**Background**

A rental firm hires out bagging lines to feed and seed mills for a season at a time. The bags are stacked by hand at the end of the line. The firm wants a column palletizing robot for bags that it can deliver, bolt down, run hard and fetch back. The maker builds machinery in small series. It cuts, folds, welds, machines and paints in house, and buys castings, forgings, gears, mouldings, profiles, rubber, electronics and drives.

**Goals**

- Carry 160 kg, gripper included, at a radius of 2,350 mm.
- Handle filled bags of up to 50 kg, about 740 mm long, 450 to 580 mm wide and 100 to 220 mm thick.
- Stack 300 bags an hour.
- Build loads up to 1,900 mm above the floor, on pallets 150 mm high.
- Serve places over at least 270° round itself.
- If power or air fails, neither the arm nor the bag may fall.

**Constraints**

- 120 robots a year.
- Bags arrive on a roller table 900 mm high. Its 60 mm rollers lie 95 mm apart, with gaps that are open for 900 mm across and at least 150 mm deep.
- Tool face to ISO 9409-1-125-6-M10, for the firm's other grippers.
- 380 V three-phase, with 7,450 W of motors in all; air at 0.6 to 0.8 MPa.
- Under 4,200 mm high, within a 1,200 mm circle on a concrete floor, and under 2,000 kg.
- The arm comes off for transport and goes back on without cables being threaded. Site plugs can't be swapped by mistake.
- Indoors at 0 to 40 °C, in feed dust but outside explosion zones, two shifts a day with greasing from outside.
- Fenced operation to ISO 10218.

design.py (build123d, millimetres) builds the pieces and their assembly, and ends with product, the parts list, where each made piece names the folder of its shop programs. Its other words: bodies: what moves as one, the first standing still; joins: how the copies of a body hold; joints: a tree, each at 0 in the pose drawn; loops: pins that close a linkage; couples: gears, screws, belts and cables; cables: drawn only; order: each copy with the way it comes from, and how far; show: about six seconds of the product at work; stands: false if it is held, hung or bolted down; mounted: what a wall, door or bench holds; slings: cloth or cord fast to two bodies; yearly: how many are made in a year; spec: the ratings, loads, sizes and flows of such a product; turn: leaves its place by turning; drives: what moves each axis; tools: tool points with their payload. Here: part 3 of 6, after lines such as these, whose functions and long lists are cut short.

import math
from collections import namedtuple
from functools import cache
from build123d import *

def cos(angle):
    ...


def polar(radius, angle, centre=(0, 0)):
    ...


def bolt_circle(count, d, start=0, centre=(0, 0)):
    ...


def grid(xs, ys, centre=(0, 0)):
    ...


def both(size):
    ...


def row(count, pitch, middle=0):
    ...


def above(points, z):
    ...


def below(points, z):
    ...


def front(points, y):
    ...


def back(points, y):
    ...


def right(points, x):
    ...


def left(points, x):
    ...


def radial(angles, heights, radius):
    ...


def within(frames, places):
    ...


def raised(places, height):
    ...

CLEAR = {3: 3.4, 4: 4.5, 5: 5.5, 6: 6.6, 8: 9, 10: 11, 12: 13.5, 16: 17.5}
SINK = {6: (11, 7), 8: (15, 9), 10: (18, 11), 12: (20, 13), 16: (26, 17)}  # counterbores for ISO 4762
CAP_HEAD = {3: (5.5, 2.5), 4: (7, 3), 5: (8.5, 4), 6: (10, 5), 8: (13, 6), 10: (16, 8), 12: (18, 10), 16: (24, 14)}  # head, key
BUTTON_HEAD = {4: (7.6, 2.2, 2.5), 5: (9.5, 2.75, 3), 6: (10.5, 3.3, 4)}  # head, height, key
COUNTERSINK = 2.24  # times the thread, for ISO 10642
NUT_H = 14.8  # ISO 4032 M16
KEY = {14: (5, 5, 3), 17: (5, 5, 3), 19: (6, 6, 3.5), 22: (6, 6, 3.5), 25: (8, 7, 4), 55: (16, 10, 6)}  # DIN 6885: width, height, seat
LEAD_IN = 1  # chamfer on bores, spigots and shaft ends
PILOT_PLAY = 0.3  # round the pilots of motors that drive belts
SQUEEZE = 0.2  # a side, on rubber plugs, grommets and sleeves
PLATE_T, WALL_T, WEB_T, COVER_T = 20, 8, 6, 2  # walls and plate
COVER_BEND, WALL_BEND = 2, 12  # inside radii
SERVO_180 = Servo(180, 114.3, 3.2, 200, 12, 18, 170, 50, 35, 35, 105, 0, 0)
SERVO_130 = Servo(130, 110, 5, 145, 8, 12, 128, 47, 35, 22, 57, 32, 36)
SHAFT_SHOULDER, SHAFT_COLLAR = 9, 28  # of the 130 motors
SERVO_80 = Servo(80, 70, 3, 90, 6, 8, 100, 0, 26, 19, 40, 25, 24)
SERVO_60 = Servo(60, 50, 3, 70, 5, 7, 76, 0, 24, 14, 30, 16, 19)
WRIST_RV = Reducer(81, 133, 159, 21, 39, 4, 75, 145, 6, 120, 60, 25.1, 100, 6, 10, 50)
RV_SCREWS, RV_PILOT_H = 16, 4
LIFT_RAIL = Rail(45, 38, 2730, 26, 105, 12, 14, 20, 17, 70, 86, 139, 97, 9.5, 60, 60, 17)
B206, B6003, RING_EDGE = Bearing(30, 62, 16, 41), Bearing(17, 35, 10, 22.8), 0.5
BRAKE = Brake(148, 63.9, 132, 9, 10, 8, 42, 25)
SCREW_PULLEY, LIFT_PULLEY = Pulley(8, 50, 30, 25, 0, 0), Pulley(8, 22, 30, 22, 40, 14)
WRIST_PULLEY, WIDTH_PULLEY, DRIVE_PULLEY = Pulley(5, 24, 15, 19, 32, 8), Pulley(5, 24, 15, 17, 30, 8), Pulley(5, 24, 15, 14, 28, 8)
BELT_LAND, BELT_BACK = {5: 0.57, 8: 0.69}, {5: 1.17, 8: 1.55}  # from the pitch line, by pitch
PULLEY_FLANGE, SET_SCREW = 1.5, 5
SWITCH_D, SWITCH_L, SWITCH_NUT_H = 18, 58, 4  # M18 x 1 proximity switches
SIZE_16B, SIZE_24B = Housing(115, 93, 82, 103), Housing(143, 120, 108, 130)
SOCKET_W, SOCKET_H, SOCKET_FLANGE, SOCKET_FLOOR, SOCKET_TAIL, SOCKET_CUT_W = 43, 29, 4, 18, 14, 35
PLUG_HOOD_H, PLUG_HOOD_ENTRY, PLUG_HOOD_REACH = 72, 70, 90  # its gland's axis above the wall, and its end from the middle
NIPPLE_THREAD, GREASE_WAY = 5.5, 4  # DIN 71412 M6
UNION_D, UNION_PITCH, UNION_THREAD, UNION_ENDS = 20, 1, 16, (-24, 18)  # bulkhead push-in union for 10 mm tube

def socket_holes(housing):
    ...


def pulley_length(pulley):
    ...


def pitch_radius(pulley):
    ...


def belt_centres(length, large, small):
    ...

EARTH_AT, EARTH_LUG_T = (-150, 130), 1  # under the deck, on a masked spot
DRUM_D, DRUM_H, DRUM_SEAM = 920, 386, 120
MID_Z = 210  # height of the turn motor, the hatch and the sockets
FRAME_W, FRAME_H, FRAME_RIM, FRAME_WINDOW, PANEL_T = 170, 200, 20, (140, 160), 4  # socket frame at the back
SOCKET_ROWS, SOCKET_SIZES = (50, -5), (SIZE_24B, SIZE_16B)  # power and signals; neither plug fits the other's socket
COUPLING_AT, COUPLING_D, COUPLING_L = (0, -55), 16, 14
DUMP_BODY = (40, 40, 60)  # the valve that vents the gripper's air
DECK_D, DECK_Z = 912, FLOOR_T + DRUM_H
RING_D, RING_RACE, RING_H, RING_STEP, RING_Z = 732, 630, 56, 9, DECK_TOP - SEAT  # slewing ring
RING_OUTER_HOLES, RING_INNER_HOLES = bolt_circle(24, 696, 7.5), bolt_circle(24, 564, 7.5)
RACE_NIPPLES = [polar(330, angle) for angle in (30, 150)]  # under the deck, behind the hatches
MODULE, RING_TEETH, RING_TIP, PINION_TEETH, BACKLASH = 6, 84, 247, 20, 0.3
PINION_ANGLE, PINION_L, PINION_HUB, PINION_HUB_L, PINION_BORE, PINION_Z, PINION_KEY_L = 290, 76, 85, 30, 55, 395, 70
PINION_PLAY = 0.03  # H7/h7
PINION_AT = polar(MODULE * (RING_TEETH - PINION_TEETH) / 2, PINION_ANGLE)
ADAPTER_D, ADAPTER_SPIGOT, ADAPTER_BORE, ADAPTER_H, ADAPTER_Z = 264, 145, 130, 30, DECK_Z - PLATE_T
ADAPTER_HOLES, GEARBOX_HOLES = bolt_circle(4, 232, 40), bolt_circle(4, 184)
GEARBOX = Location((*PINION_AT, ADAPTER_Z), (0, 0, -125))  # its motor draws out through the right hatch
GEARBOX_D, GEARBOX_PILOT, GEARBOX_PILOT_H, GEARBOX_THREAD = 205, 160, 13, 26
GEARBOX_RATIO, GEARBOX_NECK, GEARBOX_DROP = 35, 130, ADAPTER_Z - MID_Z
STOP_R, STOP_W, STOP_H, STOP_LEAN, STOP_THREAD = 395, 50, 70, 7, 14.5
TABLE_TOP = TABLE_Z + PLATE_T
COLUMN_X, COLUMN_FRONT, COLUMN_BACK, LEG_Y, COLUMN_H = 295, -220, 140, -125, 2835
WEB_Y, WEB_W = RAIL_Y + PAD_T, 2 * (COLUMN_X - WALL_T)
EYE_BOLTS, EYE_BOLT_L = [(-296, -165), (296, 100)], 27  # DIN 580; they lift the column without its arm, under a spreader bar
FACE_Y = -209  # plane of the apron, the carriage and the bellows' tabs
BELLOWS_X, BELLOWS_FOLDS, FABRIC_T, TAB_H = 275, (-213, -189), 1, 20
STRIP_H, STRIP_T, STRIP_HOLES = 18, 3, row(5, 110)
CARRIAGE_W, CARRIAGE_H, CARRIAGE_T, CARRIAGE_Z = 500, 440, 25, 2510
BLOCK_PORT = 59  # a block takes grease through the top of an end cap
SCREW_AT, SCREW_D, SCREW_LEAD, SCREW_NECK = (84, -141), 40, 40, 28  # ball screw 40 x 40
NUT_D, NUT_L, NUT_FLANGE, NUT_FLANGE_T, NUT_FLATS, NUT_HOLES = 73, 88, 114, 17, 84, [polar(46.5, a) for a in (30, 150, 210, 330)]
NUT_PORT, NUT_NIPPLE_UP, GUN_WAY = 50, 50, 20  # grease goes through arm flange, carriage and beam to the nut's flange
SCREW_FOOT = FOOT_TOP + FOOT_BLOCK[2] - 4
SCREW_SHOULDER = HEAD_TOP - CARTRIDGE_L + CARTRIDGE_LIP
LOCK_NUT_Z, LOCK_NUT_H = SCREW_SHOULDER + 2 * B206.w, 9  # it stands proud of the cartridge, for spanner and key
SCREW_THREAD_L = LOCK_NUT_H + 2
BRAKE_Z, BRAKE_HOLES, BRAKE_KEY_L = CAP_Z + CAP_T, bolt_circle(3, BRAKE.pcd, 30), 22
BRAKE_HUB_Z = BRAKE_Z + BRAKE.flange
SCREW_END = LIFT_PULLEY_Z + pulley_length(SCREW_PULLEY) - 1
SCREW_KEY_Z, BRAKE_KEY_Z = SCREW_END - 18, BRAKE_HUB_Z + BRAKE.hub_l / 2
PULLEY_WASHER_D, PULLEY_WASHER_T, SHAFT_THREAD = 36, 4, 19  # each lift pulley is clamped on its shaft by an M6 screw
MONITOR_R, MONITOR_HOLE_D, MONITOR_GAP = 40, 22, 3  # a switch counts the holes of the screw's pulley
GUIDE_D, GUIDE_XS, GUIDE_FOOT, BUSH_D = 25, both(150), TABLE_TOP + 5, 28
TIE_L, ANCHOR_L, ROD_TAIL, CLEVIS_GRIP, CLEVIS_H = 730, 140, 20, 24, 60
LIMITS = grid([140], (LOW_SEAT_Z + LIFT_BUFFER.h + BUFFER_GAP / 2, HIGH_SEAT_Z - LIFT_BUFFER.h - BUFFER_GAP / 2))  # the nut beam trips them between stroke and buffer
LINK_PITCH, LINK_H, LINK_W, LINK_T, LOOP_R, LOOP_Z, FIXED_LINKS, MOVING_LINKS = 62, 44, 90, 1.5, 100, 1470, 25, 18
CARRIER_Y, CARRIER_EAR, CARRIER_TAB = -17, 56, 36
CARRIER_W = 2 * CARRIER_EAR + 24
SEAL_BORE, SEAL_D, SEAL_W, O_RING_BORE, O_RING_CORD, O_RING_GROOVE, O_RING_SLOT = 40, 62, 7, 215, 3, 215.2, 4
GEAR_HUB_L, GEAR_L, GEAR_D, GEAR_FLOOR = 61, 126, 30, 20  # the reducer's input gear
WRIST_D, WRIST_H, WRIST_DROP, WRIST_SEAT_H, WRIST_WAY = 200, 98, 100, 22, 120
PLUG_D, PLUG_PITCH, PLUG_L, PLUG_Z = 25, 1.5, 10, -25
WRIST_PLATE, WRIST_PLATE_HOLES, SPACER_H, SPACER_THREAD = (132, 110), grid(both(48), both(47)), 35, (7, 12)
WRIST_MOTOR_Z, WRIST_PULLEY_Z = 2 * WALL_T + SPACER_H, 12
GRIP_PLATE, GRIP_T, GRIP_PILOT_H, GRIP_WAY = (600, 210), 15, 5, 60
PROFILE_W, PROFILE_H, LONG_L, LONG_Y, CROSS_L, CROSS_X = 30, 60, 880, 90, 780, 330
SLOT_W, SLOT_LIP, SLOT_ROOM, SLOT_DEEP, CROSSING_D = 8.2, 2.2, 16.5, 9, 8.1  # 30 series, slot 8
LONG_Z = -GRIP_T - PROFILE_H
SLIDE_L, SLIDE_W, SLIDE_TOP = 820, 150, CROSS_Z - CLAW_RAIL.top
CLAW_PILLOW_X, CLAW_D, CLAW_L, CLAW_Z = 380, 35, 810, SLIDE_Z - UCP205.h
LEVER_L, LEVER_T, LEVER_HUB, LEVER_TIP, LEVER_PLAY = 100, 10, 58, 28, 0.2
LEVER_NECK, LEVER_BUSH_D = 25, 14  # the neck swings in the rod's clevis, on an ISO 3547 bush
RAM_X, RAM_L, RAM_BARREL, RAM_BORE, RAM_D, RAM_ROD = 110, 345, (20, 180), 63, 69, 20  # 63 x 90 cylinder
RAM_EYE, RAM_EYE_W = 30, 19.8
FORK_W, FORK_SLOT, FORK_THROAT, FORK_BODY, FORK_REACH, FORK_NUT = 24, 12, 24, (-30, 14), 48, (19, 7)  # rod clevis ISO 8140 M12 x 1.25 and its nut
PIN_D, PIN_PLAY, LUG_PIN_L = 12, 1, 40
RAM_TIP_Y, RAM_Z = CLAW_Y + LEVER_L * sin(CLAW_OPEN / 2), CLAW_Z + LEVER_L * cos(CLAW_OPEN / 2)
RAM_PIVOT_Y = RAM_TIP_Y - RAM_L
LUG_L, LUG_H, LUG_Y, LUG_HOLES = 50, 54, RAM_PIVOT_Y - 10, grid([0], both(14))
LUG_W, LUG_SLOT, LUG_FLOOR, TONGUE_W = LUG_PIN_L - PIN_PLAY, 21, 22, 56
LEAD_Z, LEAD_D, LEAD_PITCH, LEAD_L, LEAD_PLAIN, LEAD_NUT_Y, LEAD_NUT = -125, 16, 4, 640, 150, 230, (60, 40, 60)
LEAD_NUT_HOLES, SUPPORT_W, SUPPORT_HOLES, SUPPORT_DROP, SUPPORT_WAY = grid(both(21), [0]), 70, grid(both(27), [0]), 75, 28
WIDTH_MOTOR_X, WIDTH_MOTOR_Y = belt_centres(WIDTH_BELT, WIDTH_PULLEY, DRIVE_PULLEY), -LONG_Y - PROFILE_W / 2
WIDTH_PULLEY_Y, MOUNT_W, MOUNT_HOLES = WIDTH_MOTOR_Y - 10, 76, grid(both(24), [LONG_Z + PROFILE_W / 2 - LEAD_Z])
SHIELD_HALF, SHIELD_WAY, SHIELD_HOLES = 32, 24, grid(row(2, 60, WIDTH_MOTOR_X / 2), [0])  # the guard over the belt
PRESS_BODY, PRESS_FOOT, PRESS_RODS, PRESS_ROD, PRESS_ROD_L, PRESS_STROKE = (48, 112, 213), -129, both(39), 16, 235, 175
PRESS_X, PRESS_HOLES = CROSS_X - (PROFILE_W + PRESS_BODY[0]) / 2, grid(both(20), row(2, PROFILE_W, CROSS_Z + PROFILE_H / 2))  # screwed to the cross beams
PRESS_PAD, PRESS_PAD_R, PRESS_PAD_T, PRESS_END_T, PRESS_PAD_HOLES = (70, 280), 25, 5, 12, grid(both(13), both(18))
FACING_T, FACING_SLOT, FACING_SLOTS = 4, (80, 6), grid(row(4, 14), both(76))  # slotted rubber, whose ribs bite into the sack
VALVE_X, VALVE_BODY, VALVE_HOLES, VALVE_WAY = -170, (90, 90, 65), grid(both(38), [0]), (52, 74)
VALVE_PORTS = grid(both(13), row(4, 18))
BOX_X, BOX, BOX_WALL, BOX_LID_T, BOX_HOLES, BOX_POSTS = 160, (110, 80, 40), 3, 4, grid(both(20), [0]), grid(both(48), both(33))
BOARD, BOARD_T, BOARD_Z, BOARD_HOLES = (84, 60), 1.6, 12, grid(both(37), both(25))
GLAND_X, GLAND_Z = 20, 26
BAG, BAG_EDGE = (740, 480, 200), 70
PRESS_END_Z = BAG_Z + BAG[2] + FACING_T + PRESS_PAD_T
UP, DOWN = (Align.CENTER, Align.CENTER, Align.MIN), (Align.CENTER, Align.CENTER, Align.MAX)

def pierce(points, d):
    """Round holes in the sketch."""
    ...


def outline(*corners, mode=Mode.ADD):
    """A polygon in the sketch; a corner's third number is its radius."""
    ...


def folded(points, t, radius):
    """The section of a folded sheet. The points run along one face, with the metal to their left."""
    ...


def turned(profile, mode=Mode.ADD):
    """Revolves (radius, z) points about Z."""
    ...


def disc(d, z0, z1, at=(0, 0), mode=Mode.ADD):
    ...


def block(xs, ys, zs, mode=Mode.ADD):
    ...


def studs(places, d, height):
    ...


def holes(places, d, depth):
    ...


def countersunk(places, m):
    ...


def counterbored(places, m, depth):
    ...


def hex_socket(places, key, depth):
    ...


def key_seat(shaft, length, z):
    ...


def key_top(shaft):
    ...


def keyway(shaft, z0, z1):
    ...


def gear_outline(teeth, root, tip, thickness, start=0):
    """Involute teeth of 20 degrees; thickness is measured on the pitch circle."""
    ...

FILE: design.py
@cache
def make_claw_lever():
    half, neck = LEVER_TIP / 2, LEVER_L - LEVER_NECK
    lean = math.degrees(math.atan2(neck, half) - math.acos(LEVER_HUB / 2 / math.hypot(half, neck)))
    with BuildPart() as lever:
        with BuildSketch():
            with BuildLine():
                hub, tip = (lambda a: polar(LEVER_HUB / 2, a)), (lambda a: polar(LEVER_TIP / 2, a, (0, LEVER_L)))
                Polyline(hub(lean), (half, neck), tip(0))
                ThreePointArc(tip(0), tip(90), tip(180))
                Polyline(tip(180), (-half, neck), hub(180 - lean))
                ThreePointArc(hub(180 - lean), hub(270), hub(lean))
            make_face()
            pierce([(0, 0)], CLAW_D + LEVER_PLAY)
            pierce([(0, LEVER_L)], LEVER_BUSH_D)
        extrude(amount=LEVER_T)
    return lever.part


LUG_PIN_SEAT = right([(RAM_PIVOT_Y - LUG_Y, RAM_Z - SLIDE_TOP)], LUG_W / 2)[0]


@cache
def make_cylinder_lug():
    with BuildPart() as lug:
        Box(LUG_W, LUG_L, LUG_H, align=UP)
        holes([LUG_PIN_SEAT], PIN_D, LUG_W)
        holes(below(LUG_HOLES, 0), 8, LUG_FLOOR)
        block(both(LUG_SLOT / 2), both(LUG_L / 2), (LUG_FLOOR, LUG_H), Mode.SUBTRACT)
    return lug.part


@cache
def make_screw_support():
    """Its origin lies on the lead screw's axis; the bearing goes in from the top face."""
    reach, r = LONG_Z - LEAD_Z, B6003.d / 2
    with BuildPart() as support:
        block(both(SUPPORT_W / 2), (reach - SUPPORT_DROP, reach), (0, PLATE_T))
        disc(SUPPORT_WAY, 0, PLATE_T, mode=Mode.SUBTRACT)
        turned([(0, PLATE_T), (r + 0.5, PLATE_T), (r, PLATE_T - 0.5), (r, PLATE_T - B6003.w), (0, PLATE_T - B6003.w)], Mode.SUBTRACT)
        holes(back([(x, PLATE_T / 2) for x, _ in SUPPORT_HOLES], reach), CLEAR[6], SUPPORT_DROP)
        holes(front([(x, PLATE_T / 2) for x, _ in SUPPORT_HOLES], reach - SUPPORT_DROP), SINK[6][0], 12)
    return support.part


def make_width_motor_plate():
    """It runs on past the lead screw, as the back of the belt's guard."""
    top, half, end = MOUNT_HOLES[0][1] + 14, MOUNT_W / 2, WIDTH_MOTOR_X + SHIELD_HALF + 2
    with BuildPart() as plate:
        with BuildSketch():
            outline((-half, -half, 6), (end, -half, 6), (end, half, 6), (half, half, 6), (half, top, 6), (-half, top, 6))
            pierce([(WIDTH_MOTOR_X, 0)], SHIELD_WAY)
            pierce(SHIELD_HOLES, 6)
            pierce([(0, 0)], SERVO_60.pilot + PILOT_PLAY)
            pierce(bolt_circle(4, SERVO_60.pcd, 45), SERVO_60.screw)
            pierce(MOUNT_HOLES, CLEAR[6])
        extrude(amount=WALL_T)
    return plate.part


def make_width_guard():
    """Its origin lies on the motor plate, midway between the pulleys."""
    end, top, relief = WIDTH_MOTOR_X / 2 + SHIELD_HALF, SPACER_H + COVER_T, COVER_BEND + COVER_T + 1
    with BuildPart() as guard:
        for plane, half, reach in ((Plane.YZ, SHIELD_HALF, end), (Plane.XZ, end, SHIELD_HALF)):
            with BuildSketch(plane):
                folded([(half, 1), (half, top), (-half, top), (-half, 1)], COVER_T, COVER_BEND)
            extrude(amount=reach - relief, both=True)
        holes(above([(-WIDTH_MOTOR_X / 2, 0)], top), SHIELD_WAY, COVER_T)
        holes(above([(x - WIDTH_MOTOR_X / 2, y) for x, y in SHIELD_HOLES], top), CLEAR[6], COVER_T)
    return guard.part


@cache
def make_press_pad():
    with BuildPart() as pad:
        with BuildSketch():
            RectangleRounded(*PRESS_PAD, PRESS_PAD_R)
        extrude(amount=PRESS_PAD_T)
        countersunk(below(PRESS_PAD_HOLES, 0), 5)
    return pad.part


@cache
def make_pad_facing():
    with BuildPart() as facing:
        with BuildSketch():
            RectangleRounded(*PRESS_PAD, PRESS_PAD_R)
            pierce(PRESS_PAD_HOLES, 12)
            with Locations(*FACING_SLOTS):
                SlotOverall(*FACING_SLOT, rotation=90, mode=Mode.SUBTRACT)
        extrude(amount=FACING_T)
    return facing.part


def make_gripper_board():
    with BuildPart() as board:
        with BuildSketch():
            Rectangle(*BOARD)
            pierce(BOARD_HOLES, 3.2)
        extrude(amount=BOARD_T)
    return board.part


# ---------------------------------------------------------------- bought units

def octagon(servo, z0, z1):
    with BuildSketch(Plane.XY.offset(z0)) as section:
        RegularPolygon(servo.side / 2 - 1, 8, major_radius=False, rotation=22.5)
    extrude(section.sketch, z1 - z0)


def plug_size(servo):
    return (26, 22) if servo.side > 100 else (12, 8)


def power_plug(servo):
    d, height = plug_size(servo)
    return back([(0, servo.body - d / 2 - 2)], servo.side / 2 - 1 + height)[0]


def encoder_plug(servo):
    return back([(0, servo.body + servo.brake + servo.encoder / 2)], 0.4 * servo.side + plug_size(servo)[1])[0]


@cache
def make_servo_stator(servo):
    """The flange's face lies on z = 0, the shaft points down."""
    with BuildPart() as stator:
        with BuildSketch():
            RectangleRounded(servo.side, servo.side, servo.side / 16)
            pierce(bolt_circle(4, servo.pcd, 45), CLEAR[servo.screw])
        extrude(amount=servo.flange)
        disc(servo.pilot, -servo.pilot_h, 0)
        octagon(servo, servo.flange, servo.body)
        for z in (servo.flange + servo.side / 8, servo.body - servo.side / 3):  # the joints of the end shields
            turned([(servo.side / 2 - 2, z), (servo.side, z), (servo.side, z + 1), (servo.side / 2 - 2, z + 1)], Mode.SUBTRACT)
        studs(raised([power_plug(servo)], -plug_size(servo)[1] - 1), plug_size(servo)[0], plug_size(servo)[1] + 1)
        disc(servo.shaft + 0.1, -servo.pilot_h, servo.body, mode=Mode.SUBTRACT)
        disc(servo.side / 2 + 1, 2 * servo.flange, servo.body - 2 * servo.flange, mode=Mode.SUBTRACT)
    return stator.part


@cache
def make_servo_rotor(servo):
    with BuildPart() as rotor:
        disc(servo.shaft, -servo.reach, servo.body + servo.brake + servo.encoder / 2)
        chamfer(rotor.edges().filter_by(GeomType.CIRCLE).sort_by(Axis.Z)[0], LEAD_IN)
        disc(servo.side / 2, 2 * servo.flange + 0.1, servo.body - 2 * servo.flange - 0.1)
        if servo.key_l:
            key_seat(servo.shaft, servo.key_l, -servo.key_at)
        if servo.side == SERVO_130.side:
            disc(SHAFT_COLLAR, -SHAFT_SHOULDER, -servo.pilot_h - 0.5)
            holes(below([(0, 0)], -servo.reach), 6, SHAFT_THREAD)
    return rotor.part


@cache
def make_servo_brake(servo):
    with BuildPart() as brake:
        octagon(servo, servo.body, servo.body + servo.brake)
        disc(servo.shaft + 0.4, servo.body, servo.body + servo.brake, mode=Mode.SUBTRACT)
    return brake.part


@cache
def make_servo_encoder(servo):
    foot, (d, height) = servo.body + servo.brake, plug_size(servo)
    with BuildPart() as encoder:
        disc(0.8 * servo.side, foot, foot + servo.encoder)
        fillet(encoder.edges().sort_by(Axis.Z)[-1], 3)
        if servo is not SERVO_60:  # the smallest has one cable for both
            studs(raised([encoder_plug(servo)], -height - 3), 0.8 * d, height + 3)
        disc(servo.shaft + 0.4, foot, foot + servo.encoder / 2 + 1, mode=Mode.SUBTRACT)
    return encoder.part


GEARBOX_MOTOR = Location(Plane((-GEARBOX_NECK, 0, -GEARBOX_DROP), (0, -1, 0), (-1, 0, 0)))
GEARBOX_SHOULDER = PINION_Z - ADAPTER_Z
GEARBOX_END, GEARBOX_KEY_Z = GEARBOX_SHOULDER + PINION_L - 1, GEARBOX_SHOULDER + PINION_L / 2 - 0.5


def make_gearbox_case():
    with BuildPart() as case:
        disc(GEARBOX_D, -75, 0)
        disc(GEARBOX_PILOT, 0, GEARBOX_PILOT_H)
        disc(180, -GEARBOX_DROP - 90, -75)
        holes(above(GEARBOX_HOLES, 0), 12, GEARBOX_THREAD)
        studs(raised([GEARBOX_MOTOR], -GEARBOX_NECK), 120, GEARBOX_NECK)
        with BuildSketch(Plane(GEARBOX_MOTOR)):
            RectangleRounded(SERVO_180.side, SERVO_180.side, 10)
            pierce(bolt_circle(4, SERVO_180.pcd, 45), SERVO_180.screw)
        extrude(amount=-20)
        holes([GEARBOX_MOTOR], SERVO_180.pilot, 4)
        holes([GEARBOX_MOTOR], SERVO_180.shaft + 5, GEARBOX_NECK)
        disc(48.1, -GEARBOX_DROP - 30, -110, mode=Mode.SUBTRACT)
        disc(150, -110, -30, mode=Mode.SUBTRACT)
        disc(70.1, -30, GEARBOX_PILOT_H, mode=Mode.SUBTRACT)
    return case.part


def make_gearbox_output():
    with BuildPart() as output:
        disc(PINION_BORE - PINION_PLAY, GEARBOX_SHOULDER, GEARBOX_END)
        chamfer(output.edges().sort_by(Axis.Z)[-1], LEAD_IN)
        disc(70, -30.1, GEARBOX_SHOULDER)
        disc(148, -109.9, -30.1)  # the planet carrier
        disc(48, -GEARBOX_DROP - 29, -109.9)
        key_seat(PINION_BORE, PINION_KEY_L, GEARBOX_KEY_Z)
        holes(above([(0, 0)], GEARBOX_END), 12, 28)
    return output.part


def race(play):
    r, z = RING_RACE / 2 + play, RING_H / 2
    return [(r, z - 10 - play / 2), (r + 10 + play / 2, z), (r, z + 10 + play / 2)]


def make_ring_outer():
    top, r = RING_H - RING_STEP, RING_RACE / 2 + 0.06
    with BuildPart() as ring:
        turned([(RING_D / 2, 0), (RING_D / 2, top - 1), (RING_D / 2 - 1, top), (r, top), *race(0.06)[::-1], (r, 0)])
        counterbored(above(RING_OUTER_HOLES, top), 16, top)
        holes(below(RACE_NIPPLES, 0), GREASE_WAY, RING_H / 2 - 8)
    return ring.part


def make_ring_inner():
    with BuildPart() as ring:
        turned([(0, RING_STEP), (RING_RACE / 2, RING_STEP), *race(0), (RING_RACE / 2, RING_H), (0, RING_H)])
        gaps = gear_outline(RING_TEETH, RING_TIP, (RING_TEETH / 2 + 1.25) * MODULE, math.pi * MODULE / 2 + 0.1, PINION_ANGLE)
        extrude(gaps, RING_H, dir=(0, 0, 1), mode=Mode.SUBTRACT)
        holes(above(RING_INNER_HOLES, RING_H), 16, 32)
    return ring.part


def reducer_waist(rv, play):
    """The main bearings lie either side of this waist."""
    r = rv.out / 2 + play
    return [(r, rv.flange_low - 2 + play), (r - 8, rv.flange_low - 2 + play), (r - 8, rv.flange_top - play), (r, rv.flange_top - play)]


@cache
def make_reducer_case(rv):
    """The output's face lies on z = 0."""
    r, bore = rv.body / 2, rv.out / 2 + 0.05
    shut = [(rv.centre / 2, rv.top), (rv.centre / 2, rv.height + 1), (bore, rv.height + 1)] if rv.top > rv.height else [(bore, rv.top)]
    with BuildPart() as case:
        turned([(bore, rv.low), (r, rv.low), (r, rv.flange_low), (rv.flange / 2, rv.flange_low), (rv.flange / 2, rv.flange_top), (r, rv.flange_top),
                (r, rv.top - LEAD_IN), (r - LEAD_IN, rv.top), *shut, *reducer_waist(rv, 0.05)[::-1]])
        holes(above(bolt_circle(RV_SCREWS, rv.pcd), rv.flange_top), CLEAR[rv.screw], rv.flange_top - rv.flange_low)
    return case.part


@cache
def make_reducer_output(rv):
    r, bore = rv.out / 2, rv.centre / 2
    with BuildPart() as output:
        turned([(0, RV_PILOT_H), (rv.pilot / 2, RV_PILOT_H), (rv.pilot / 2, 0, RING_EDGE), (r, 0), *reducer_waist(rv, 0), (r, rv.height), (bore, rv.height), (bore, 20), (0, 20)])
        holes(below(bolt_circle(rv.out_count, rv.out_pcd, 15), 0), rv.out_screw, 2 * rv.out_screw)
    return output.part


def make_elbow_input_gear():
    socket = SERVO_130.reach - SHAFT_SHOULDER
    with BuildPart() as gear:
        turned([(0, 0), (SEAL_BORE / 2, 0), (SEAL_BORE / 2, 3 - GEAR_HUB_L), (GEAR_D / 2, -GEAR_HUB_L - 8), (GEAR_D / 2, -GEAR_L), (0, -GEAR_L)])
        disc(SERVO_130.shaft, -socket, 0, mode=Mode.SUBTRACT)
        keyway(SERVO_130.shaft, -socket, 0)
        disc(CLEAR[6], -GEAR_L, 0, mode=Mode.SUBTRACT)
        disc(SINK[6][0], -GEAR_L, -socket - GEAR_FLOOR, mode=Mode.SUBTRACT)
    return gear.part


def make_wrist_input():
    seat, shaft = WRIST_DROP + WRIST_PULLEY_Z, WRIST_PULLEY.bore
    with BuildPart() as pinion:
        disc(shaft, seat, seat + pulley_length(WRIST_PULLEY))
        chamfer(pinion.edges().sort_by(Axis.Z)[-1], LEAD_IN)
        disc(WRIST_RV.centre - 0.1, 20.1, seat)
        disc(40, WRIST_RV.height + 0.1, WRIST_RV.height + 0.9)  # between its bearings
        key_seat(shaft, SERVO_80.key_l, WRIST_DROP + WRIST_MOTOR_Z - SERVO_80.key_at)
    return pinion.part


def rail_section(rail, play):
    w, waist, h = rail.w / 2 + play, 0.365 * rail.w + play, rail.h
    half = [(w, -play), (w, 0.45 * h), (waist, 0.58 * h), (waist, 0.68 * h), (w, 0.8 * h), (w, 0.95 * h + play), (w - 0.05 * h, h + play)]
    with BuildSketch(Plane.YZ) as section:
        outline(*half, *[(-y, z) for y, z in half[::-1]])
    return section.sketch


@cache
def make_rail(rail):
    tops = above(grid(row(rail.count, rail.pitch), [0]), rail.h)
    with BuildPart() as bar:
        extrude(rail_section(rail, 0), rail.length / 2, both=True)
        holes(tops, rail.hole, rail.h)
        holes(tops, rail.head, rail.sink)
    return bar.part


def block_holes(rail):
    return above(grid(both(rail.along / 2), both(rail.across / 2)), rail.top)


@cache
def make_rail_block(rail):
    with BuildPart() as runner:
        block(both(rail.steel_l / 2), both(rail.block_w / 2), (rail.gap, rail.top))
        block(both(rail.block_l / 2), both(rail.block_w / 2 - 1), (rail.gap, rail.top - 2))  # end caps and wipers
        extrude(rail_section(rail, 0.05), rail.block_l / 2, both=True, mode=Mode.SUBTRACT)
        holes(block_holes(rail), rail.screw, rail.deep)
        if rail is LIFT_RAIL:
            ports = above(grid(both(BLOCK_PORT), [0]), rail.top)
            studs(raised(ports, -2), 12, 2)
            holes(ports, GREASE_WAY, 10)
    return runner.part


def make_ball_screw():
    with BuildPart() as screw:
        disc(B206.bore, SCREW_FOOT - B206.w - 5, LOCK_NUT_Z + SCREW_THREAD_L)
        disc(SCREW_D, SCREW_FOOT, SCREW_SHOULDER)
        disc(SCREW_NECK, LOCK_NUT_Z + SCREW_THREAD_L, BRAKE_HUB_Z)
        disc(SCREW_PULLEY.bore, BRAKE_HUB_Z, SCREW_END)
        chamfer(screw.edges().filter_by(GeomType.CIRCLE).sort_by(Axis.Z)[-1], LEAD_IN)
        key_seat(SCREW_PULLEY.bore, BRAKE_KEY_L, BRAKE_KEY_Z)
        key_seat(SCREW_PULLEY.bore, SERVO_130.key_l, SCREW_KEY_Z)
        holes(above([(0, 0)], SCREW_END), 6, SHAFT_THREAD)
    return screw.part


BRAKE_LEAD = back([(0, 38)], BRAKE.d / 2 + 4)[0]


def make_screw_brake():
    """Its springs press the armature on the rotor's linings until the coil draws it off."""
    low = BRAKE.flange + BRAKE.lining
    with BuildPart() as brake:
        disc(BRAKE.d, low + BRAKE.armature + 0.3, BRAKE.length)
        chamfer(brake.edges().sort_by(Axis.Z)[-1], 1.5)
        disc(BRAKE.d - 1, low, low + BRAKE.armature)
        disc(BRAKE.d, 0, BRAKE.flange)
        studs(above(BRAKE_HOLES, 0), 11, low + BRAKE.armature + 1)
        studs(raised([BRAKE_LEAD], -6), 10, 6)
        disc(BRAKE.hub + 1, 0, BRAKE.length, mode=Mode.SUBTRACT)
        holes(above(BRAKE_HOLES, BRAKE.length), 6.4, BRAKE.length)
    return brake.part


def make_brake_rotor():
    with BuildPart() as rotor:
        disc(BRAKE.hub, BRAKE.flange, BRAKE.flange + BRAKE.hub_l)
        disc(BRAKE.pcd - 13, BRAKE.flange, BRAKE.flange + BRAKE.lining)
        disc(SCREW_PULLEY.bore, 0, BRAKE.length, mode=Mode.SUBTRACT)
        keyway(SCREW_PULLEY.bore, 0, BRAKE.length)
    return rotor.part


def make_ball_nut():
    with BuildPart() as nut:
        with BuildSketch():
            Circle(NUT_FLANGE / 2)
            Rectangle(NUT_FLANGE, NUT_FLATS, mode=Mode.INTERSECT)
            pierce(NUT_HOLES, CLEAR[10])
        extrude(amount=-NUT_FLANGE_T)
        disc(NUT_D, 0, NUT_L - NUT_FLANGE_T)
        disc(SCREW_D + 0.1, -NUT_L, NUT_L, mode=Mode.SUBTRACT)
        holes(above([(NUT_PORT, 0)], 0), GREASE_WAY, NUT_FLANGE_T / 2)
    return nut.part


def ball_track(rim, w, play):
    r = rim / 2 + play
    return [(r, w / 3 - play), (r + w / 6, w / 3 - play), (r + w / 6, 2 * w / 3 + play), (r, 2 * w / 3 + play)]


@cache
def make_inner_ring(bearing):
    with BuildPart() as ring:
        turned([(bearing.bore / 2, 0, RING_EDGE), (bearing.rim / 2, 0), *ball_track(bearing.rim, bearing.w, 0), (bearing.rim / 2, bearing.w), (bearing.bore / 2, bearing.w, RING_EDGE)])
    return ring.part


@cache
def make_outer_ring(bearing):
    r, seal, rim, w = bearing.d / 2, bearing.d / 2 - bearing.w / 4, bearing.rim / 2 + 0.03, bearing.w
    with BuildPart() as ring:
        turned([(rim, 0.3), (seal, 0.3), (seal, 0), (r, 0, RING_EDGE), (r, w, RING_EDGE), (seal, w), (seal, w - 0.3), (rim, w - 0.3), *ball_track(bearing.rim, w, 0.03)[::-1]])
    return ring.part


def make_lock_nut():
    with BuildPart() as nut:
        turned([(B206.bore / 2, 0), (19, 0), (22.5, 2), (22.5, LOCK_NUT_H), (B206.bore / 2, LOCK_NUT_H)])
        with PolarLocations(22.5, 4):
            Box(4, 5, LOCK_NUT_H, align=UP, mode=Mode.SUBTRACT)
    return nut.part


def grub_places(pillow):
    return within(front([(0, pillow.h)], pillow.short - pillow.ring + pillow.grub_at), radial((30, 150), [0], pillow.bore / 2 + pillow.grub_l))


def pillow_collar(pillow, play):
    studs(front([(0, pillow.h)], pillow.short), pillow.rim + 2 * play, pillow.ring)
    studs(front([(0, pillow.h)], 3 + play), pillow.rim + 6 + 2 * play, 6 + 2 * play)


@cache
def make_pillow_housing(pillow):
    """The foot stands on z = 0, the shaft lies along y."""
    hub, axis, play = pillow.top - pillow.h, [(0, pillow.h)], 0.03
    with BuildPart() as housing:
        with BuildSketch():
            RectangleRounded(pillow.length, pillow.w, 0.3 * pillow.w)
            with Locations(*grid(both(pillow.bolts / 2), [0])):
                SlotOverall(pillow.slot, pillow.hole, mode=Mode.SUBTRACT)
        extrude(amount=pillow.foot)
        with BuildSketch(Plane.XZ):
            with Locations(*axis):
                Circle(hub)
            outline((-1.1 * hub, pillow.foot / 2), (1.1 * hub, pillow.foot / 2), (hub, pillow.h), (-hub, pillow.h))
        extrude(amount=pillow.body / 2, both=True)
        studs([Location((0, 0, pillow.h), (0, 40, 0))], 6, hub + 7)  # grease nipple
        holes(front(axis, -pillow.w), pillow.seat - 4, pillow.w - 9)
        holes(back(axis, pillow.w), pillow.seat - 4, pillow.w - 9)
        holes(back(axis, pillow.w), pillow.rim + 2 * play, 2 * pillow.w)
        holes(back(axis, 3 + play), pillow.rim + 6 + 2 * play, 6 + 2 * play)
    return housing.part


@cache
def make_pillow_ring(pillow):
    with BuildPart() as ring:
        pillow_collar(pillow, 0)
        holes(back([(0, pillow.h)], pillow.short), pillow.bore, pillow.ring)
        chamfer(ring.edges().filter_by(GeomType.CIRCLE).sort_by(SortBy.RADIUS)[:2], LEAD_IN)
        holes(grub_places(pillow), pillow.grub, pillow.grub_l + 1)
    return ring.part


def set_screw_place(pulley):
    return right([(0, pulley.hub_l / 2)], key_top(pulley.bore) + SET_SCREW)[0]


def pulley_teeth(pulley, z0, z1):
    r, size = pitch_radius(pulley) - BELT_LAND[pulley.pitch], pulley.pitch / 5
    groove = [(size * depth, size * s) for depth, s in ((0, -1.62), (1.5, -1.5), (2.16, -0.7), (2.16, 0.7), (1.5, 1.5), (0, 1.62))]  # depth, place along the rim
    with BuildSketch(Plane.XY.offset(z0)) as section:
        outline(*[polar(r - depth, k * 360 / pulley.teeth + math.degrees(s / (r - depth))) for k in range(pulley.teeth) for depth, s in groove])
    extrude(section.sketch, z1 - z0)

@cache
def make_pulley(pulley):
    """The hub's end lies on z = 0, the keyway toward x."""
    rim, length, teeth = 2 * (pitch_radius(pulley) - BELT_LAND[pulley.pitch]) + pulley.pitch, pulley_length(pulley), pulley.hub_l + PULLEY_FLANGE
    with BuildPart() as wheel:
        pulley_teeth(pulley, teeth, length - PULLEY_FLANGE)
        disc(pulley.hub, 0, pulley.hub_l)
        disc(rim, pulley.hub_l, teeth)
        disc(rim, length - PULLEY_FLANGE, length)
        disc(pulley.bore, 0, length, mode=Mode.SUBTRACT)
        keyway(pulley.bore, 0, length)
        if pulley is not LIFT_PULLEY:
            holes(right([(0, pulley.hub_l / 2)], pulley.hub / 2), SET_SCREW, pulley.hub / 2 - key_top(pulley.bore))
    return wheel.part


def make_screw_pulley():
    length = pulley_length(SCREW_PULLEY)
    with BuildPart() as wheel:
        pulley_teeth(SCREW_PULLEY, 0, length)
        disc(SCREW_PULLEY.bore, 0, length, mode=Mode.SUBTRACT)
        keyway(SCREW_PULLEY.bore, 0, length)
        holes(above(bolt_circle(6, 2 * MONITOR_R), length), MONITOR_HOLE_D, length)
    return wheel.part


def make_belt(length, first, second):
    """The first pulley turns at the origin, the second on x."""
    r1, r2, centres = pitch_radius(first), pitch_radius(second), belt_centres(length, first, second)
    lean = math.degrees(math.asin((r1 - r2) / centres))
    wrap, run = r1 * math.radians(90 + lean), centres * cos(lean)

    def point(s, out):
        """s along the loop from the first pulley's far side, out from the pitch line."""
        if s < 0 or s > length / 2:
            x, y = point(-s if s < 0 else length - s, out)
            return x, -y
        if s < wrap:
            return polar(r1 + out, 180 - math.degrees(s / r1))
        if s < wrap + run:
            return polar(s - wrap, -lean, polar(r1 + out, 90 - lean))
        return polar(r2 + out, 90 - lean - math.degrees((s - wrap - run) / r2), (centres, 0))

    pitch, size = first.pitch, first.pitch / 5
    tooth = [(size * s, -BELT_LAND[pitch] - size * height) for s, height in ((-1.5, -0.07), (-1.3, 1.13), (-0.6, 1.83), (0.6, 1.83), (1.3, 1.13), (1.5, -0.07))]
    rim = [point(s, BELT_BACK[pitch]) for s in (0, wrap, wrap + run, length / 2, length - wrap - run, length - wrap)]
    with BuildPart() as belt:
        with BuildSketch():
            with BuildLine():
                ThreePointArc(rim[5], rim[0], rim[1])
                Line(rim[1], rim[2])
                ThreePointArc(*rim[2:5])
                Line(rim[4], rim[5])
            make_face()
            outline(*[point(k * pitch + s, out) for k in range(length // pitch) for s, out in tooth], mode=Mode.SUBTRACT)
        extrude(amount=first.belt / 2, both=True)
    return belt.part


def make_bellows(pleats):
    """It starts on z = 0, with a tab beyond each end."""
    crest, trough = BELLOWS_FOLDS
    path, z = [(FACE_Y, -TAB_H), (FACE_Y, 0)], 0
    for count, height in pleats:
        for _ in range(count):
            path += [(trough, z + height / count / 2), (crest, z + height / count)]
            z += height / count
    path[-1:] = [(FACE_Y, z), (FACE_Y, z + TAB_H)]
    with BuildPart() as bellows:
        with BuildSketch(Plane.YZ):
            outline(*path, *[(y - FABRIC_T, h) for y, h in path[::-1]])
        extrude(amount=BELLOWS_X, both=True)
        for side in (-1, 1):
            for zs in ((-TAB_H, 1), (z - 1, z + TAB_H)):
                block((side * CARRIAGE_W / 2, side * BELLOWS_X), (COLUMN_FRONT, trough), zs, Mode.SUBTRACT)
        holes(back(grid(STRIP_HOLES, (-TAB_H / 2, z + TAB_H / 2)), FACE_Y), CLEAR[5], FABRIC_T)
    return bellows.part


def make_cable_chain():
    """Its origin is the middle of the loop."""
    pins = [*[(LOOP_R, k * LINK_PITCH) for k in range(FIXED_LINKS, 0, -1)], *[polar(LOOP_R, -36 * k) for k in range(6)],
            *[(-LOOP_R, k * LINK_PITCH) for k in range(1, MOVING_LINKS + 1)]]
    links = [Location(((a[0] + b[0]) / 2, (a[1] + b[1]) / 2), math.degrees(math.atan2(b[1] - a[1], b[0] - a[0]))) for a, b in zip(pins, pins[1:])]
    with BuildPart() as chain:
        for step in (0, 1):  # outer and inner links in turn
            half = LINK_W / 2 - step * LINK_T
            with BuildSketch(Plane.XZ.offset(half - LINK_T), Plane.XZ.offset(-half)):
                with Locations(*links[step::2]):
                    SlotCenterToCenter(LINK_PITCH, LINK_H)
                pierce(pins, 14)
            extrude(amount=LINK_T)
            with BuildSketch(Plane.XZ):
                with Locations(*links[step::2]):
                    with Locations(*grid([0], both((LINK_H - LINK_T) / 2))):
                        Rectangle(16, LINK_T)
            extrude(amount=half - LINK_T, both=True)
        for side, (x, z) in ((1, pins[0]), (-1, pins[-1])):
            face = x + side * LINK_H / 2
            block((face, face - side * LINK_T), both(CARRIER_W / 2), row(2, CARRIER_TAB, z))
            holes(right(grid(both(CARRIER_EAR), [z]), face + LINK_T), CLEAR[6], 2 * LINK_T)
    return chain.part


@cache
def make_clevis():
    with BuildPart() as clevis:
        disc(28, 0, CLEVIS_H - 24)
        block(both(14), both(11), (CLEVIS_H - 24, CLEVIS_H))
        block(both(8), both(11), (CLEVIS_H - 20, CLEVIS_H), Mode.SUBTRACT)
        studs(right([(0, CLEVIS_H - 9)], -16), 6, 32)  # the chain's pin
        holes(below([(0, 0)], 0), 16, CLEVIS_GRIP + 4)
    return clevis.part


@cache
def make_eye_bolt():
    with BuildPart() as bolt:
        turned([(0, -EYE_BOLT_L), (8, -EYE_BOLT_L), (8, 0), (17.5, 0), (17.5, 6), (8, 12), (0, 12)])
        with Locations(Location((0, 0, 30.5), (90, 0, 0))):
            Torus(24.5, 7)
    return bolt.part


@cache
def make_guide_bush():
    bore = GUIDE_D / 2 + 0.06
    with BuildPart() as bush:
        turned([(bore, 1.5), (17.5, 1.5), (17.5, 0), (BUSH_D / 2, 0), (BUSH_D / 2, -19.5), (BUSH_D / 2 - 0.5, -20), (bore, -20)])
    return bush.part


@cache
def make_buffer(buffer):
    with BuildPart() as body:
        turned([(0, -buffer.stud), (5, -buffer.stud), (5, 0), (buffer.d / 2, 0), (buffer.d / 2, buffer.h, 5), (0, buffer.h)])
    return body.part


@cache
def make_nipple(angled):
    """The head of an angled one points along x."""
    flats, height = (9, 12.5) if angled else (7, 3)
    foot = right([(0, 8)], flats / 2)[0] if angled else Pos(0, 0, height)
    with BuildPart() as nipple:
        with BuildSketch():
            RegularPolygon(flats / 2, 6, major_radius=False, rotation=30)
        extrude(amount=height)
        disc(6, -NIPPLE_THREAD, 0)
        with BuildSketch(Plane(foot * Rot(90, 0, 0))):
            outline((0, -1), (2.45, -1), (2.45, 2.8), (3.25, 3.8), (3.25, 4.9), (1.6, 7.5), (0, 7.5))
        revolve(axis=Axis(foot))
        disc(2.5, -NIPPLE_THREAD, 2, mode=Mode.SUBTRACT)
    return nipple.part


@cache
def make_standoff():
    stud, thread = SPACER_THREAD
    with BuildPart() as standoff:
        with BuildSketch():
            RegularPolygon(5, 6, major_radius=False)
        extrude(amount=SPACER_H)
        disc(6, -stud, 0)
        holes(above([(0, 0)], SPACER_H), 6, thread)
    return standoff.part


@cache
def make_switch():
    """The sensing face lies on z = 0, the plug below."""
    with BuildPart() as switch:
        disc(SWITCH_D, -SWITCH_L, 0)
        disc(12, -SWITCH_L - 8, -SWITCH_L)
    return switch.part


@cache
def make_switch_nut():
    with BuildPart() as nut:
        with BuildSketch():
            RegularPolygon(12, 6, major_radius=False)
            pierce([(0, 0)], SWITCH_D)
        extrude(amount=SWITCH_NUT_H)
    return nut.part


EARTH_WIRE = right([(0, 3.4)], 26.5)[0]


def make_earth_lug():
    with BuildPart() as lug:
        with BuildSketch():
            Circle(6)
            Rectangle(19, 4.8, align=(Align.MIN, Align.CENTER))
            pierce([(0, 0)], 6.4)
        extrude(amount=EARTH_LUG_T)
        studs(raised([EARTH_WIRE], -13.5), 6.7, 13.5)
    return lug.part


@cache
def make_socket(housing, *pins):
    """A bulkhead housing; pins are the places and the diameter of each kind of male contact."""
    with BuildPart() as socket:
        with BuildSketch():
            RectangleRounded(housing.flange, SOCKET_W + 2, 5)
            pierce(socket_holes(housing), CLEAR[4])
        extrude(amount=SOCKET_FLANGE)
        with BuildSketch():
            RectangleRounded(housing.body, SOCKET_W, 5)
        extrude(amount=SOCKET_H)
        block(both(housing.cut / 2 - 3), both(15), (SOCKET_FLOOR, SOCKET_H), Mode.SUBTRACT)
        block(both(housing.cut / 2 - 2), both(16), (-SOCKET_TAIL, 0))  # the insert's terminals
        for places, d in pins:
            studs(above(places, SOCKET_FLOOR), d, 9)
    return socket.part


# Two modules of three 40 A pins, three of six 16 A pins, and one of twelve 10 A pins
POWER_PINS = (tuple(grid((-37.5, -22.5), row(3, 9))), 4), (tuple(grid(row(6, 7.5, 7.5), row(3, 9))), 2.5), (tuple(grid(row(3, 4, 37.5), row(4, 7))), 1.6)
SIGNAL_PINS = (tuple(grid(row(12, 5.5), row(6, 4.5))), 1.6)


@cache
def make_plug_hood():
    """It stands on its housing as mated, with the gland along x; its two levers grip the housing's sides."""
    with BuildPart() as hood:
        with BuildSketch(Plane.XY.offset(SOCKET_H)):
            RectangleRounded(SIZE_24B.body, SOCKET_W, 5)
        extrude(amount=PLUG_HOOD_H)
        fillet(hood.faces().sort_by(Axis.Z)[-1].edges(), 4)
        studs(right([(0, PLUG_HOOD_ENTRY)], 0), SOCKET_W - 1, PLUG_HOOD_REACH)
        block(both(SIZE_24B.cut / 2 - 3.1), both(14.9), (SOCKET_FLOOR + 1, SOCKET_H))  # the insert
        with Locations(*above(grid(both(35), both(SOCKET_W / 2 + 1.5)), SOCKET_H)):
            Box(24, 3, 30)
    return hood.part


def make_air_coupling():
    with BuildPart() as coupling:
        with BuildSketch():
            RegularPolygon(11, 6, major_radius=False)
        extrude(amount=8)
        disc(COUPLING_D, -COUPLING_L, 0)
        disc(12, 8, 28)
        disc(7.5, -COUPLING_L, 28, mode=Mode.SUBTRACT)
    return coupling.part


UNION_INSIDE, UNION_OUTSIDE = Pos(0, 0, UNION_ENDS[0]) * Rot(180, 0, 0), Pos(0, 0, UNION_ENDS[1])


@cache
def make_air_union():
    with BuildPart() as union:
        with BuildSketch():
            RegularPolygon(12, 6, major_radius=False)
        extrude(amount=8)
        disc(UNION_D, -UNION_THREAD, 0)
        disc(17, *UNION_ENDS)
        disc(7.5, *UNION_ENDS, mode=Mode.SUBTRACT)
    return union.part


DUMP_OUTLET, DUMP_PLUG = Pos(0, 0, DUMP_BODY[2] + 12), Pos(DUMP_BODY[0] / 2 + 20, 0, DUMP_BODY[2])


def make_dump_valve():
    """It is screwed on the air coupling, behind the panel."""
    half = DUMP_BODY[0] / 2
    with BuildPart() as valve:
        Box(*DUMP_BODY, align=UP)
        block((half, half + 36), both(15), (25, DUMP_BODY[2]))  # the coil
        studs(left([(0, 40)], -half), 18, 30)  # the silencer
        studs(raised([DUMP_OUTLET], -12), 17, 12)
        holes(below([(0, 0)], 0), COUPLING_D, COUPLING_L - PANEL_T + 2)
    return valve.part


def make_shaft_seal():
    r, rim = SEAL_BORE / 2, SEAL_D / 2
    with BuildPart() as seal:
        turned([(r + 1.5, SEAL_W), (rim - 0.7, SEAL_W), (rim, SEAL_W - 0.7), (rim, 0), (rim - 3, 0), (rim - 3, 5), (r + 2.3, 5), (r + 2.3, 0.4), (r + 1.6, 0.4), (r, 2), (r + 1.5, 5)])
    return seal.part


def make_o_ring(bore, cord):
    with BuildPart() as ring:
        Torus((bore + cord) / 2, cord / 2)
    return ring.part


@cache
def make_grease_plug():
    with BuildPart() as plug:
        turned([(0, -8), (4.3, -8), (5, -7.3), (5, 0), (7, 0), (7, 2.5), (6.5, 3), (0, 3)])
        hex_socket([Pos(0, 0, 3)], 5, 5)
    return plug.part


def make_plug():
    with BuildPart() as plug:
        turned([(0, 4), (15, 4, 2), (15, 0), (PLUG_D / 2, 0), (PLUG_D / 2, -PLUG_L), (PLUG_D / 2 - 3, -PLUG_L), (PLUG_D / 2 - 3, 0), (0, 0)])
        block(both(10), both(1), (2, 4), Mode.SUBTRACT)
    return plug.part


@cache
def make_bung(hole, bore=0):
    """A rubber plug that is pushed into a hole; with a bore, a grommet."""
    rib, head = hole / 2 + SQUEEZE, hole / 2 + 3
    with BuildPart() as bung:
        turned([(bore / 2, 3), (head, 3, 2), (head, 0), (rib, 0), (rib, -10), (rib - 1, -12), (bore / 2, -12)])
    return bung.part


RAM_PORTS = [Location((0, RAM_BARREL[0] + 8, RAM_D / 2 + 12)), front([(0, RAM_D / 2 + 6)], RAM_BARREL[1] - 18)[0]]
RAM_SWITCH = right([(150, 0)], RAM_D / 2 + 6)[0]


@cache
def make_ram_barrel():
    """It swings about x at the origin; the rod runs along y."""
    rear, nose = RAM_BARREL
    with BuildPart() as barrel:
        studs(right([(0, 0)], -RAM_EYE_W / 2), RAM_EYE, RAM_EYE_W)
        block(both(RAM_EYE_W / 2), (0, rear), both(RAM_EYE / 2 - 2))
        studs(back([(0, 0)], rear), RAM_D - 3, nose - rear)
        studs(back([(0, 0)], rear) + back([(0, 0)], nose - 18), RAM_D, 18)
        studs(back([(0, 0)], nose), 36, 20)
        studs(raised(RAM_PORTS[:1], -14), 11, 14)  # push-in fittings
        block(both(5), (nose - 18, nose - 3), (RAM_D / 2 - 2, RAM_D / 2 + 11))
        studs(raised([RAM_SWITCH], -8), 12, 8)  # reed switch
        holes(front([(0, 0)], rear + 15), RAM_BORE, nose - rear - 30)
        holes(back([(0, 0)], nose + 20), RAM_ROD + 0.1, 40)
        holes(right([(0, 0)], RAM_EYE_W / 2), PIN_D + 0.06, RAM_EYE_W)
    return barrel.part


@cache
def make_ram_rod():
    piston = RAM_BARREL[1] - 57.5
    with BuildPart() as rod:
        studs(back([(0, 0)], piston), RAM_BORE - 0.1, 40)
        studs(back([(0, 0)], piston), RAM_ROD, RAM_L - piston + FORK_BODY[0])
        with BuildSketch(Plane.XZ.offset(FORK_REACH - RAM_L)):
            RegularPolygon(FORK_NUT[0] / 2, 6, major_radius=False)
        extrude(amount=FORK_NUT[1])
        block(both(FORK_W / 2), [RAM_L + y for y in FORK_BODY], both(FORK_W / 2))
        block(both(FORK_SLOT / 2), (RAM_L - FORK_THROAT, RAM_L + FORK_BODY[1]), both(FORK_W / 2), Mode.SUBTRACT)
        holes(right([(RAM_L, 0)], FORK_W / 2), PIN_D, FORK_W)
    return rod.part


@cache
def make_shoulder_screw(length):
    with BuildPart() as screw:
        turned([(0, -16), (4.4, -16), (5, -15.4), (5, 0), (PIN_D / 2, 0), (PIN_D / 2, length), (9, length), (9, length + 7.4), (8.4, length + 8), (0, length + 8)])
        hex_socket([Pos(0, 0, length + 8)], 6, 4.9)
    return screw.part


@cache
def make_pin_nut():
    with BuildPart() as nut:
        with BuildSketch():
            RegularPolygon(8, 6, major_radius=False)
        extrude(amount=11.4)
        turned([(5, 0), (7.9, 0), (9.5, 1.2), (9.5, 7.2), (7.9, 8.4), (7.5, 8.4), (6.4, 11.4), (5, 11.4)], Mode.INTERSECT)
    return nut.part


PRESS_PORTS = left(grid([38], (-40, -110)), -PRESS_BODY[0] / 2 - 8)
PRESS_SEATS = right(PRESS_HOLES, PRESS_BODY[0] / 2)


@cache
def make_press_body():
    """Its heights are the gripper's."""
    top = PRESS_FOOT + PRESS_BODY[2]
    with BuildPart() as body:
        with Locations((0, 0, PRESS_FOOT)):
            Box(*PRESS_BODY, align=UP)
        chamfer(body.edges().filter_by(Axis.Z), 2)
        studs(raised(PRESS_PORTS, -8), 11, 8)
        holes(above(grid([0], PRESS_RODS), top), PRESS_ROD + 0.06, PRESS_BODY[2])
        holes(below([(0, 0)], PRESS_FOOT), PRESS_ROD + 0.06, PRESS_BODY[2] - 2)
        holes(PRESS_SEATS, 8, 16)
    return body.part


@cache
def make_press_rods():
    with BuildPart() as rods:
        block(both(22), both(55), (PRESS_END_Z, PRESS_END_Z + PRESS_END_T))
        studs(above(grid([0], PRESS_RODS), PRESS_END_Z + PRESS_END_T), PRESS_ROD, PRESS_ROD_L)
        studs(above([(0, 0)], PRESS_END_Z + PRESS_END_T), PRESS_ROD, PRESS_BODY[2] - 4)
        holes(below(PRESS_PAD_HOLES, PRESS_END_Z), 5, PRESS_END_T)
    return rods.part


def make_lead_screw():
    collar = LONG_Y - PLATE_T / 2
    with BuildPart() as screw:
        disc(LEAD_D, *both(LEAD_L / 2))
        disc(B6003.bore, *both(LEAD_PLAIN))
        disc(22, *both(collar))
        key_seat(B6003.bore, SERVO_60.key_l, SERVO_60.key_at - WIDTH_MOTOR_Y)
    return screw.part


@cache
def make_lead_nut():
    with BuildPart() as nut:
        Box(*LEAD_NUT, align=UP)
        holes(front([(0, LEAD_Z - SLIDE_TOP)], -LEAD_NUT[1] / 2), LEAD_D + 0.1, LEAD_NUT[1])
        holes(above(LEAD_NUT_HOLES, LEAD_NUT[2]), CLEAR[6], LEAD_NUT[2])
    return nut.part


VALVE_INLET, VALVE_PLUG = back(grid(both(18), [GLAND_Z]), VALVE_BODY[1] / 2 + 10)


def make_valve_terminal():
    with BuildPart() as terminal:
        Box(*VALVE_BODY[:2], 12, align=UP)
        with Locations(*grid([0], row(4, VALVE_BODY[1] / 4))):
            Box(60, VALVE_BODY[1] / 4 - 1, VALVE_BODY[2], align=UP)
        studs(raised([VALVE_INLET, VALVE_PLUG], -11), 14, 11)
        studs(below(VALVE_PORTS, 0), 11, GRIP_T)
        studs(above(grid(both(18), row(4, VALVE_BODY[1] / 4)[:2]) + grid([18], row(4, VALVE_BODY[1] / 4)[2:]), VALVE_BODY[2]), 8, 3)  # a bleed button for each check valve
        holes(above(VALVE_HOLES, 12), CLEAR[5], 12)
    return terminal.part


GLANDS = right([(0, GLAND_Z)], BOX[0] / 2) + back(grid(both(GLAND_X), [GLAND_Z]), BOX[1] / 2) + front(grid(both(GLAND_X), [GLAND_Z]), -BOX[1] / 2)


def make_junction_box():
    with BuildPart() as box:
        with BuildSketch():
            RectangleRounded(*BOX[:2], 6)
        extrude(amount=BOX[2])
        with BuildSketch(Plane.XY.offset(BOX_WALL)):
            RectangleRounded(BOX[0] - 2 * BOX_WALL, BOX[1] - 2 * BOX_WALL, 3)
        extrude(amount=BOX[2], mode=Mode.SUBTRACT)
        studs(above(BOX_POSTS, 0), 11, BOX[2])
        studs(above(BOARD_HOLES, 0), 7, BOARD_Z)
        holes(above(BOX_POSTS, BOX[2]), 4, 12)
        holes(above(BOARD_HOLES, BOARD_Z), 3, 8)
        holes(above(BOX_HOLES, BOX_WALL), CLEAR[5], BOX_WALL)
        holes(GLANDS, 12, BOX_WALL)
    return box.part


def make_junction_lid():
    with BuildPart() as lid:
        with BuildSketch():
            RectangleRounded(*BOX[:2], 6)
            pierce(BOX_POSTS, CLEAR[4])
        extrude(amount=BOX_LID_T)
    return lid.part


@cache
def make_gland():
    with BuildPart() as gland:
        with BuildSketch():
            RegularPolygon(7.5, 6, major_radius=False)
        extrude(amount=3.5)
        turned([(0, -8), (6, -8), (6, 5.5), (8.4, 5.5), (8.4, 17), (6, 22), (0, 22)])
        disc(6.5, -8, 22, mode=Mode.SUBTRACT)
    return gland.part


def make_bag():
    with BuildPart() as bag:
        Box(*BAG, align=UP)
        fillet(bag.edges(), BAG_EDGE)
    return bag.part


# ---------------------------------------------------------------- standard parts

@cache
def make_screw(standard, m, length):
    """The face that bears on the work lies on z = 0."""
    shank = [(0, -length), (m / 2 - 0.6, -length), (m / 2, 0.6 - length)]
    with BuildPart() as screw:
        if standard == "ISO4762":
            head, key = CAP_HEAD[m]
            turned([*shank, (m / 2, 0), (head / 2, 0), (head / 2, 0.9 * m), (head / 2 - 0.1 * m, m), (0, m)])
            hex_socket([Pos(0, 0, m)], key, 0.55 * m)
        elif standard == "ISO7380":
            head, height, key = BUTTON_HEAD[m]
            turned([*shank, (m / 2, 0), (head / 2, 0), (head / 2, 0.15 * height), (0.42 * head, 0.55 * height, 0.3 * m), (0.22 * head, height), (0, height)])
            hex_socket([Pos(0, 0, height)], key, 0.6 * height)
        elif standard == "ISO10642":
            turned([*shank, (m / 2, -0.62 * m), (COUNTERSINK * m / 2, 0), (0, 0)])
            hex_socket([Pos()], 0.6 * m, 0.44 * m)
        else:
            turned([*shank, (m / 2, 0), (0, 0)])
            hex_socket([Pos()], m / 2, 0.39 * length)
    return screw.part


@cache
def make_rod(length):
    with BuildPart() as rod:
        disc(16, -length, 0)
    return rod.part


@cache
def make_nut():
    with BuildPart() as nut:
        with BuildSketch():
            RegularPolygon(12, 6, major_radius=False)
        extrude(amount=NUT_H)
        turned([(8, 0), (12, 0), (14, 1.6), (14, NUT_H - 1.6), (12, NUT_H), (8, NUT_H)], Mode.INTERSECT)
    return nut.part


@cache
def make_ring(bore, d, height):
    with BuildPart() as ring:
        turned([(bore / 2, 0), (d / 2, 0), (d / 2, height), (bore / 2, height)])
    return ring.part


@cache
def make_dowel(d, length):
    r = d / 2
    with BuildPart() as dowel:
        turned([(0, 0), (r - 1, 0), (r, 1), (r, length - 1), (r - 1, length), (0, length)])
    return dowel.part


@cache
def make_key(shaft, length):
    with BuildPart() as key:
        with BuildSketch():
            SlotOverall(length, KEY[shaft][0])
        extrude(amount=KEY[shaft][1])
    return key.part


@cache
def make_slot_nut(m):
    """The profile's face lies on z = 0, its slot along x."""
    half = [(3.9, -0.4), (3.9, -SLOT_LIP), (7, -SLOT_LIP), (7, -5), (4.8, -7.2)]
    with BuildPart() as nut:
        with BuildSketch(Plane.YZ):
            outline(*half, *[(-y, z) for y, z in half[::-1]])
        extrude(amount=10, both=True)
        disc(m, -SLOT_DEEP, 0, mode=Mode.SUBTRACT)
    return nut.part


# ---------------------------------------------------------------- where things stand

def upright(y, z, x=0):
    """For a plate that stands facing the front, its back on y."""
    return Location((x, y, z), (90, 0, 0))


FLIP, HALF_TURN = Rot(180, 0, 0), Rot(0, 0, 180)
PANEL = Location(Plane((0, DRUM_D / 2, MID_Z), (-1, 0, 0), (0, 1, 0)))
SOCKETS, DUMP_VALVE = within(PANEL, above(grid([0], SOCKET_ROWS), PANEL_T)), PANEL * Pos(*COUPLING_AT) * FLIP
EARTH = Location((*EARTH_AT, DECK_Z), (180, 0, -90))
TURN_MOTOR, PINION = GEARBOX * GEARBOX_MOTOR, Location((*PINION_AT, ADAPTER_Z), (0, 0, PINION_ANGLE))
STOP, LUG = Pos(0, 0, DECK_Z), Pos(0, 0, TABLE_TOP - STOP_H) * HALF_TURN
ZERO_SWITCH = LUG * Pos(0, STOP_R, -2) * HALF_TURN
LIMIT_SWITCHES = front(LIMITS, WEB_Y - 2)
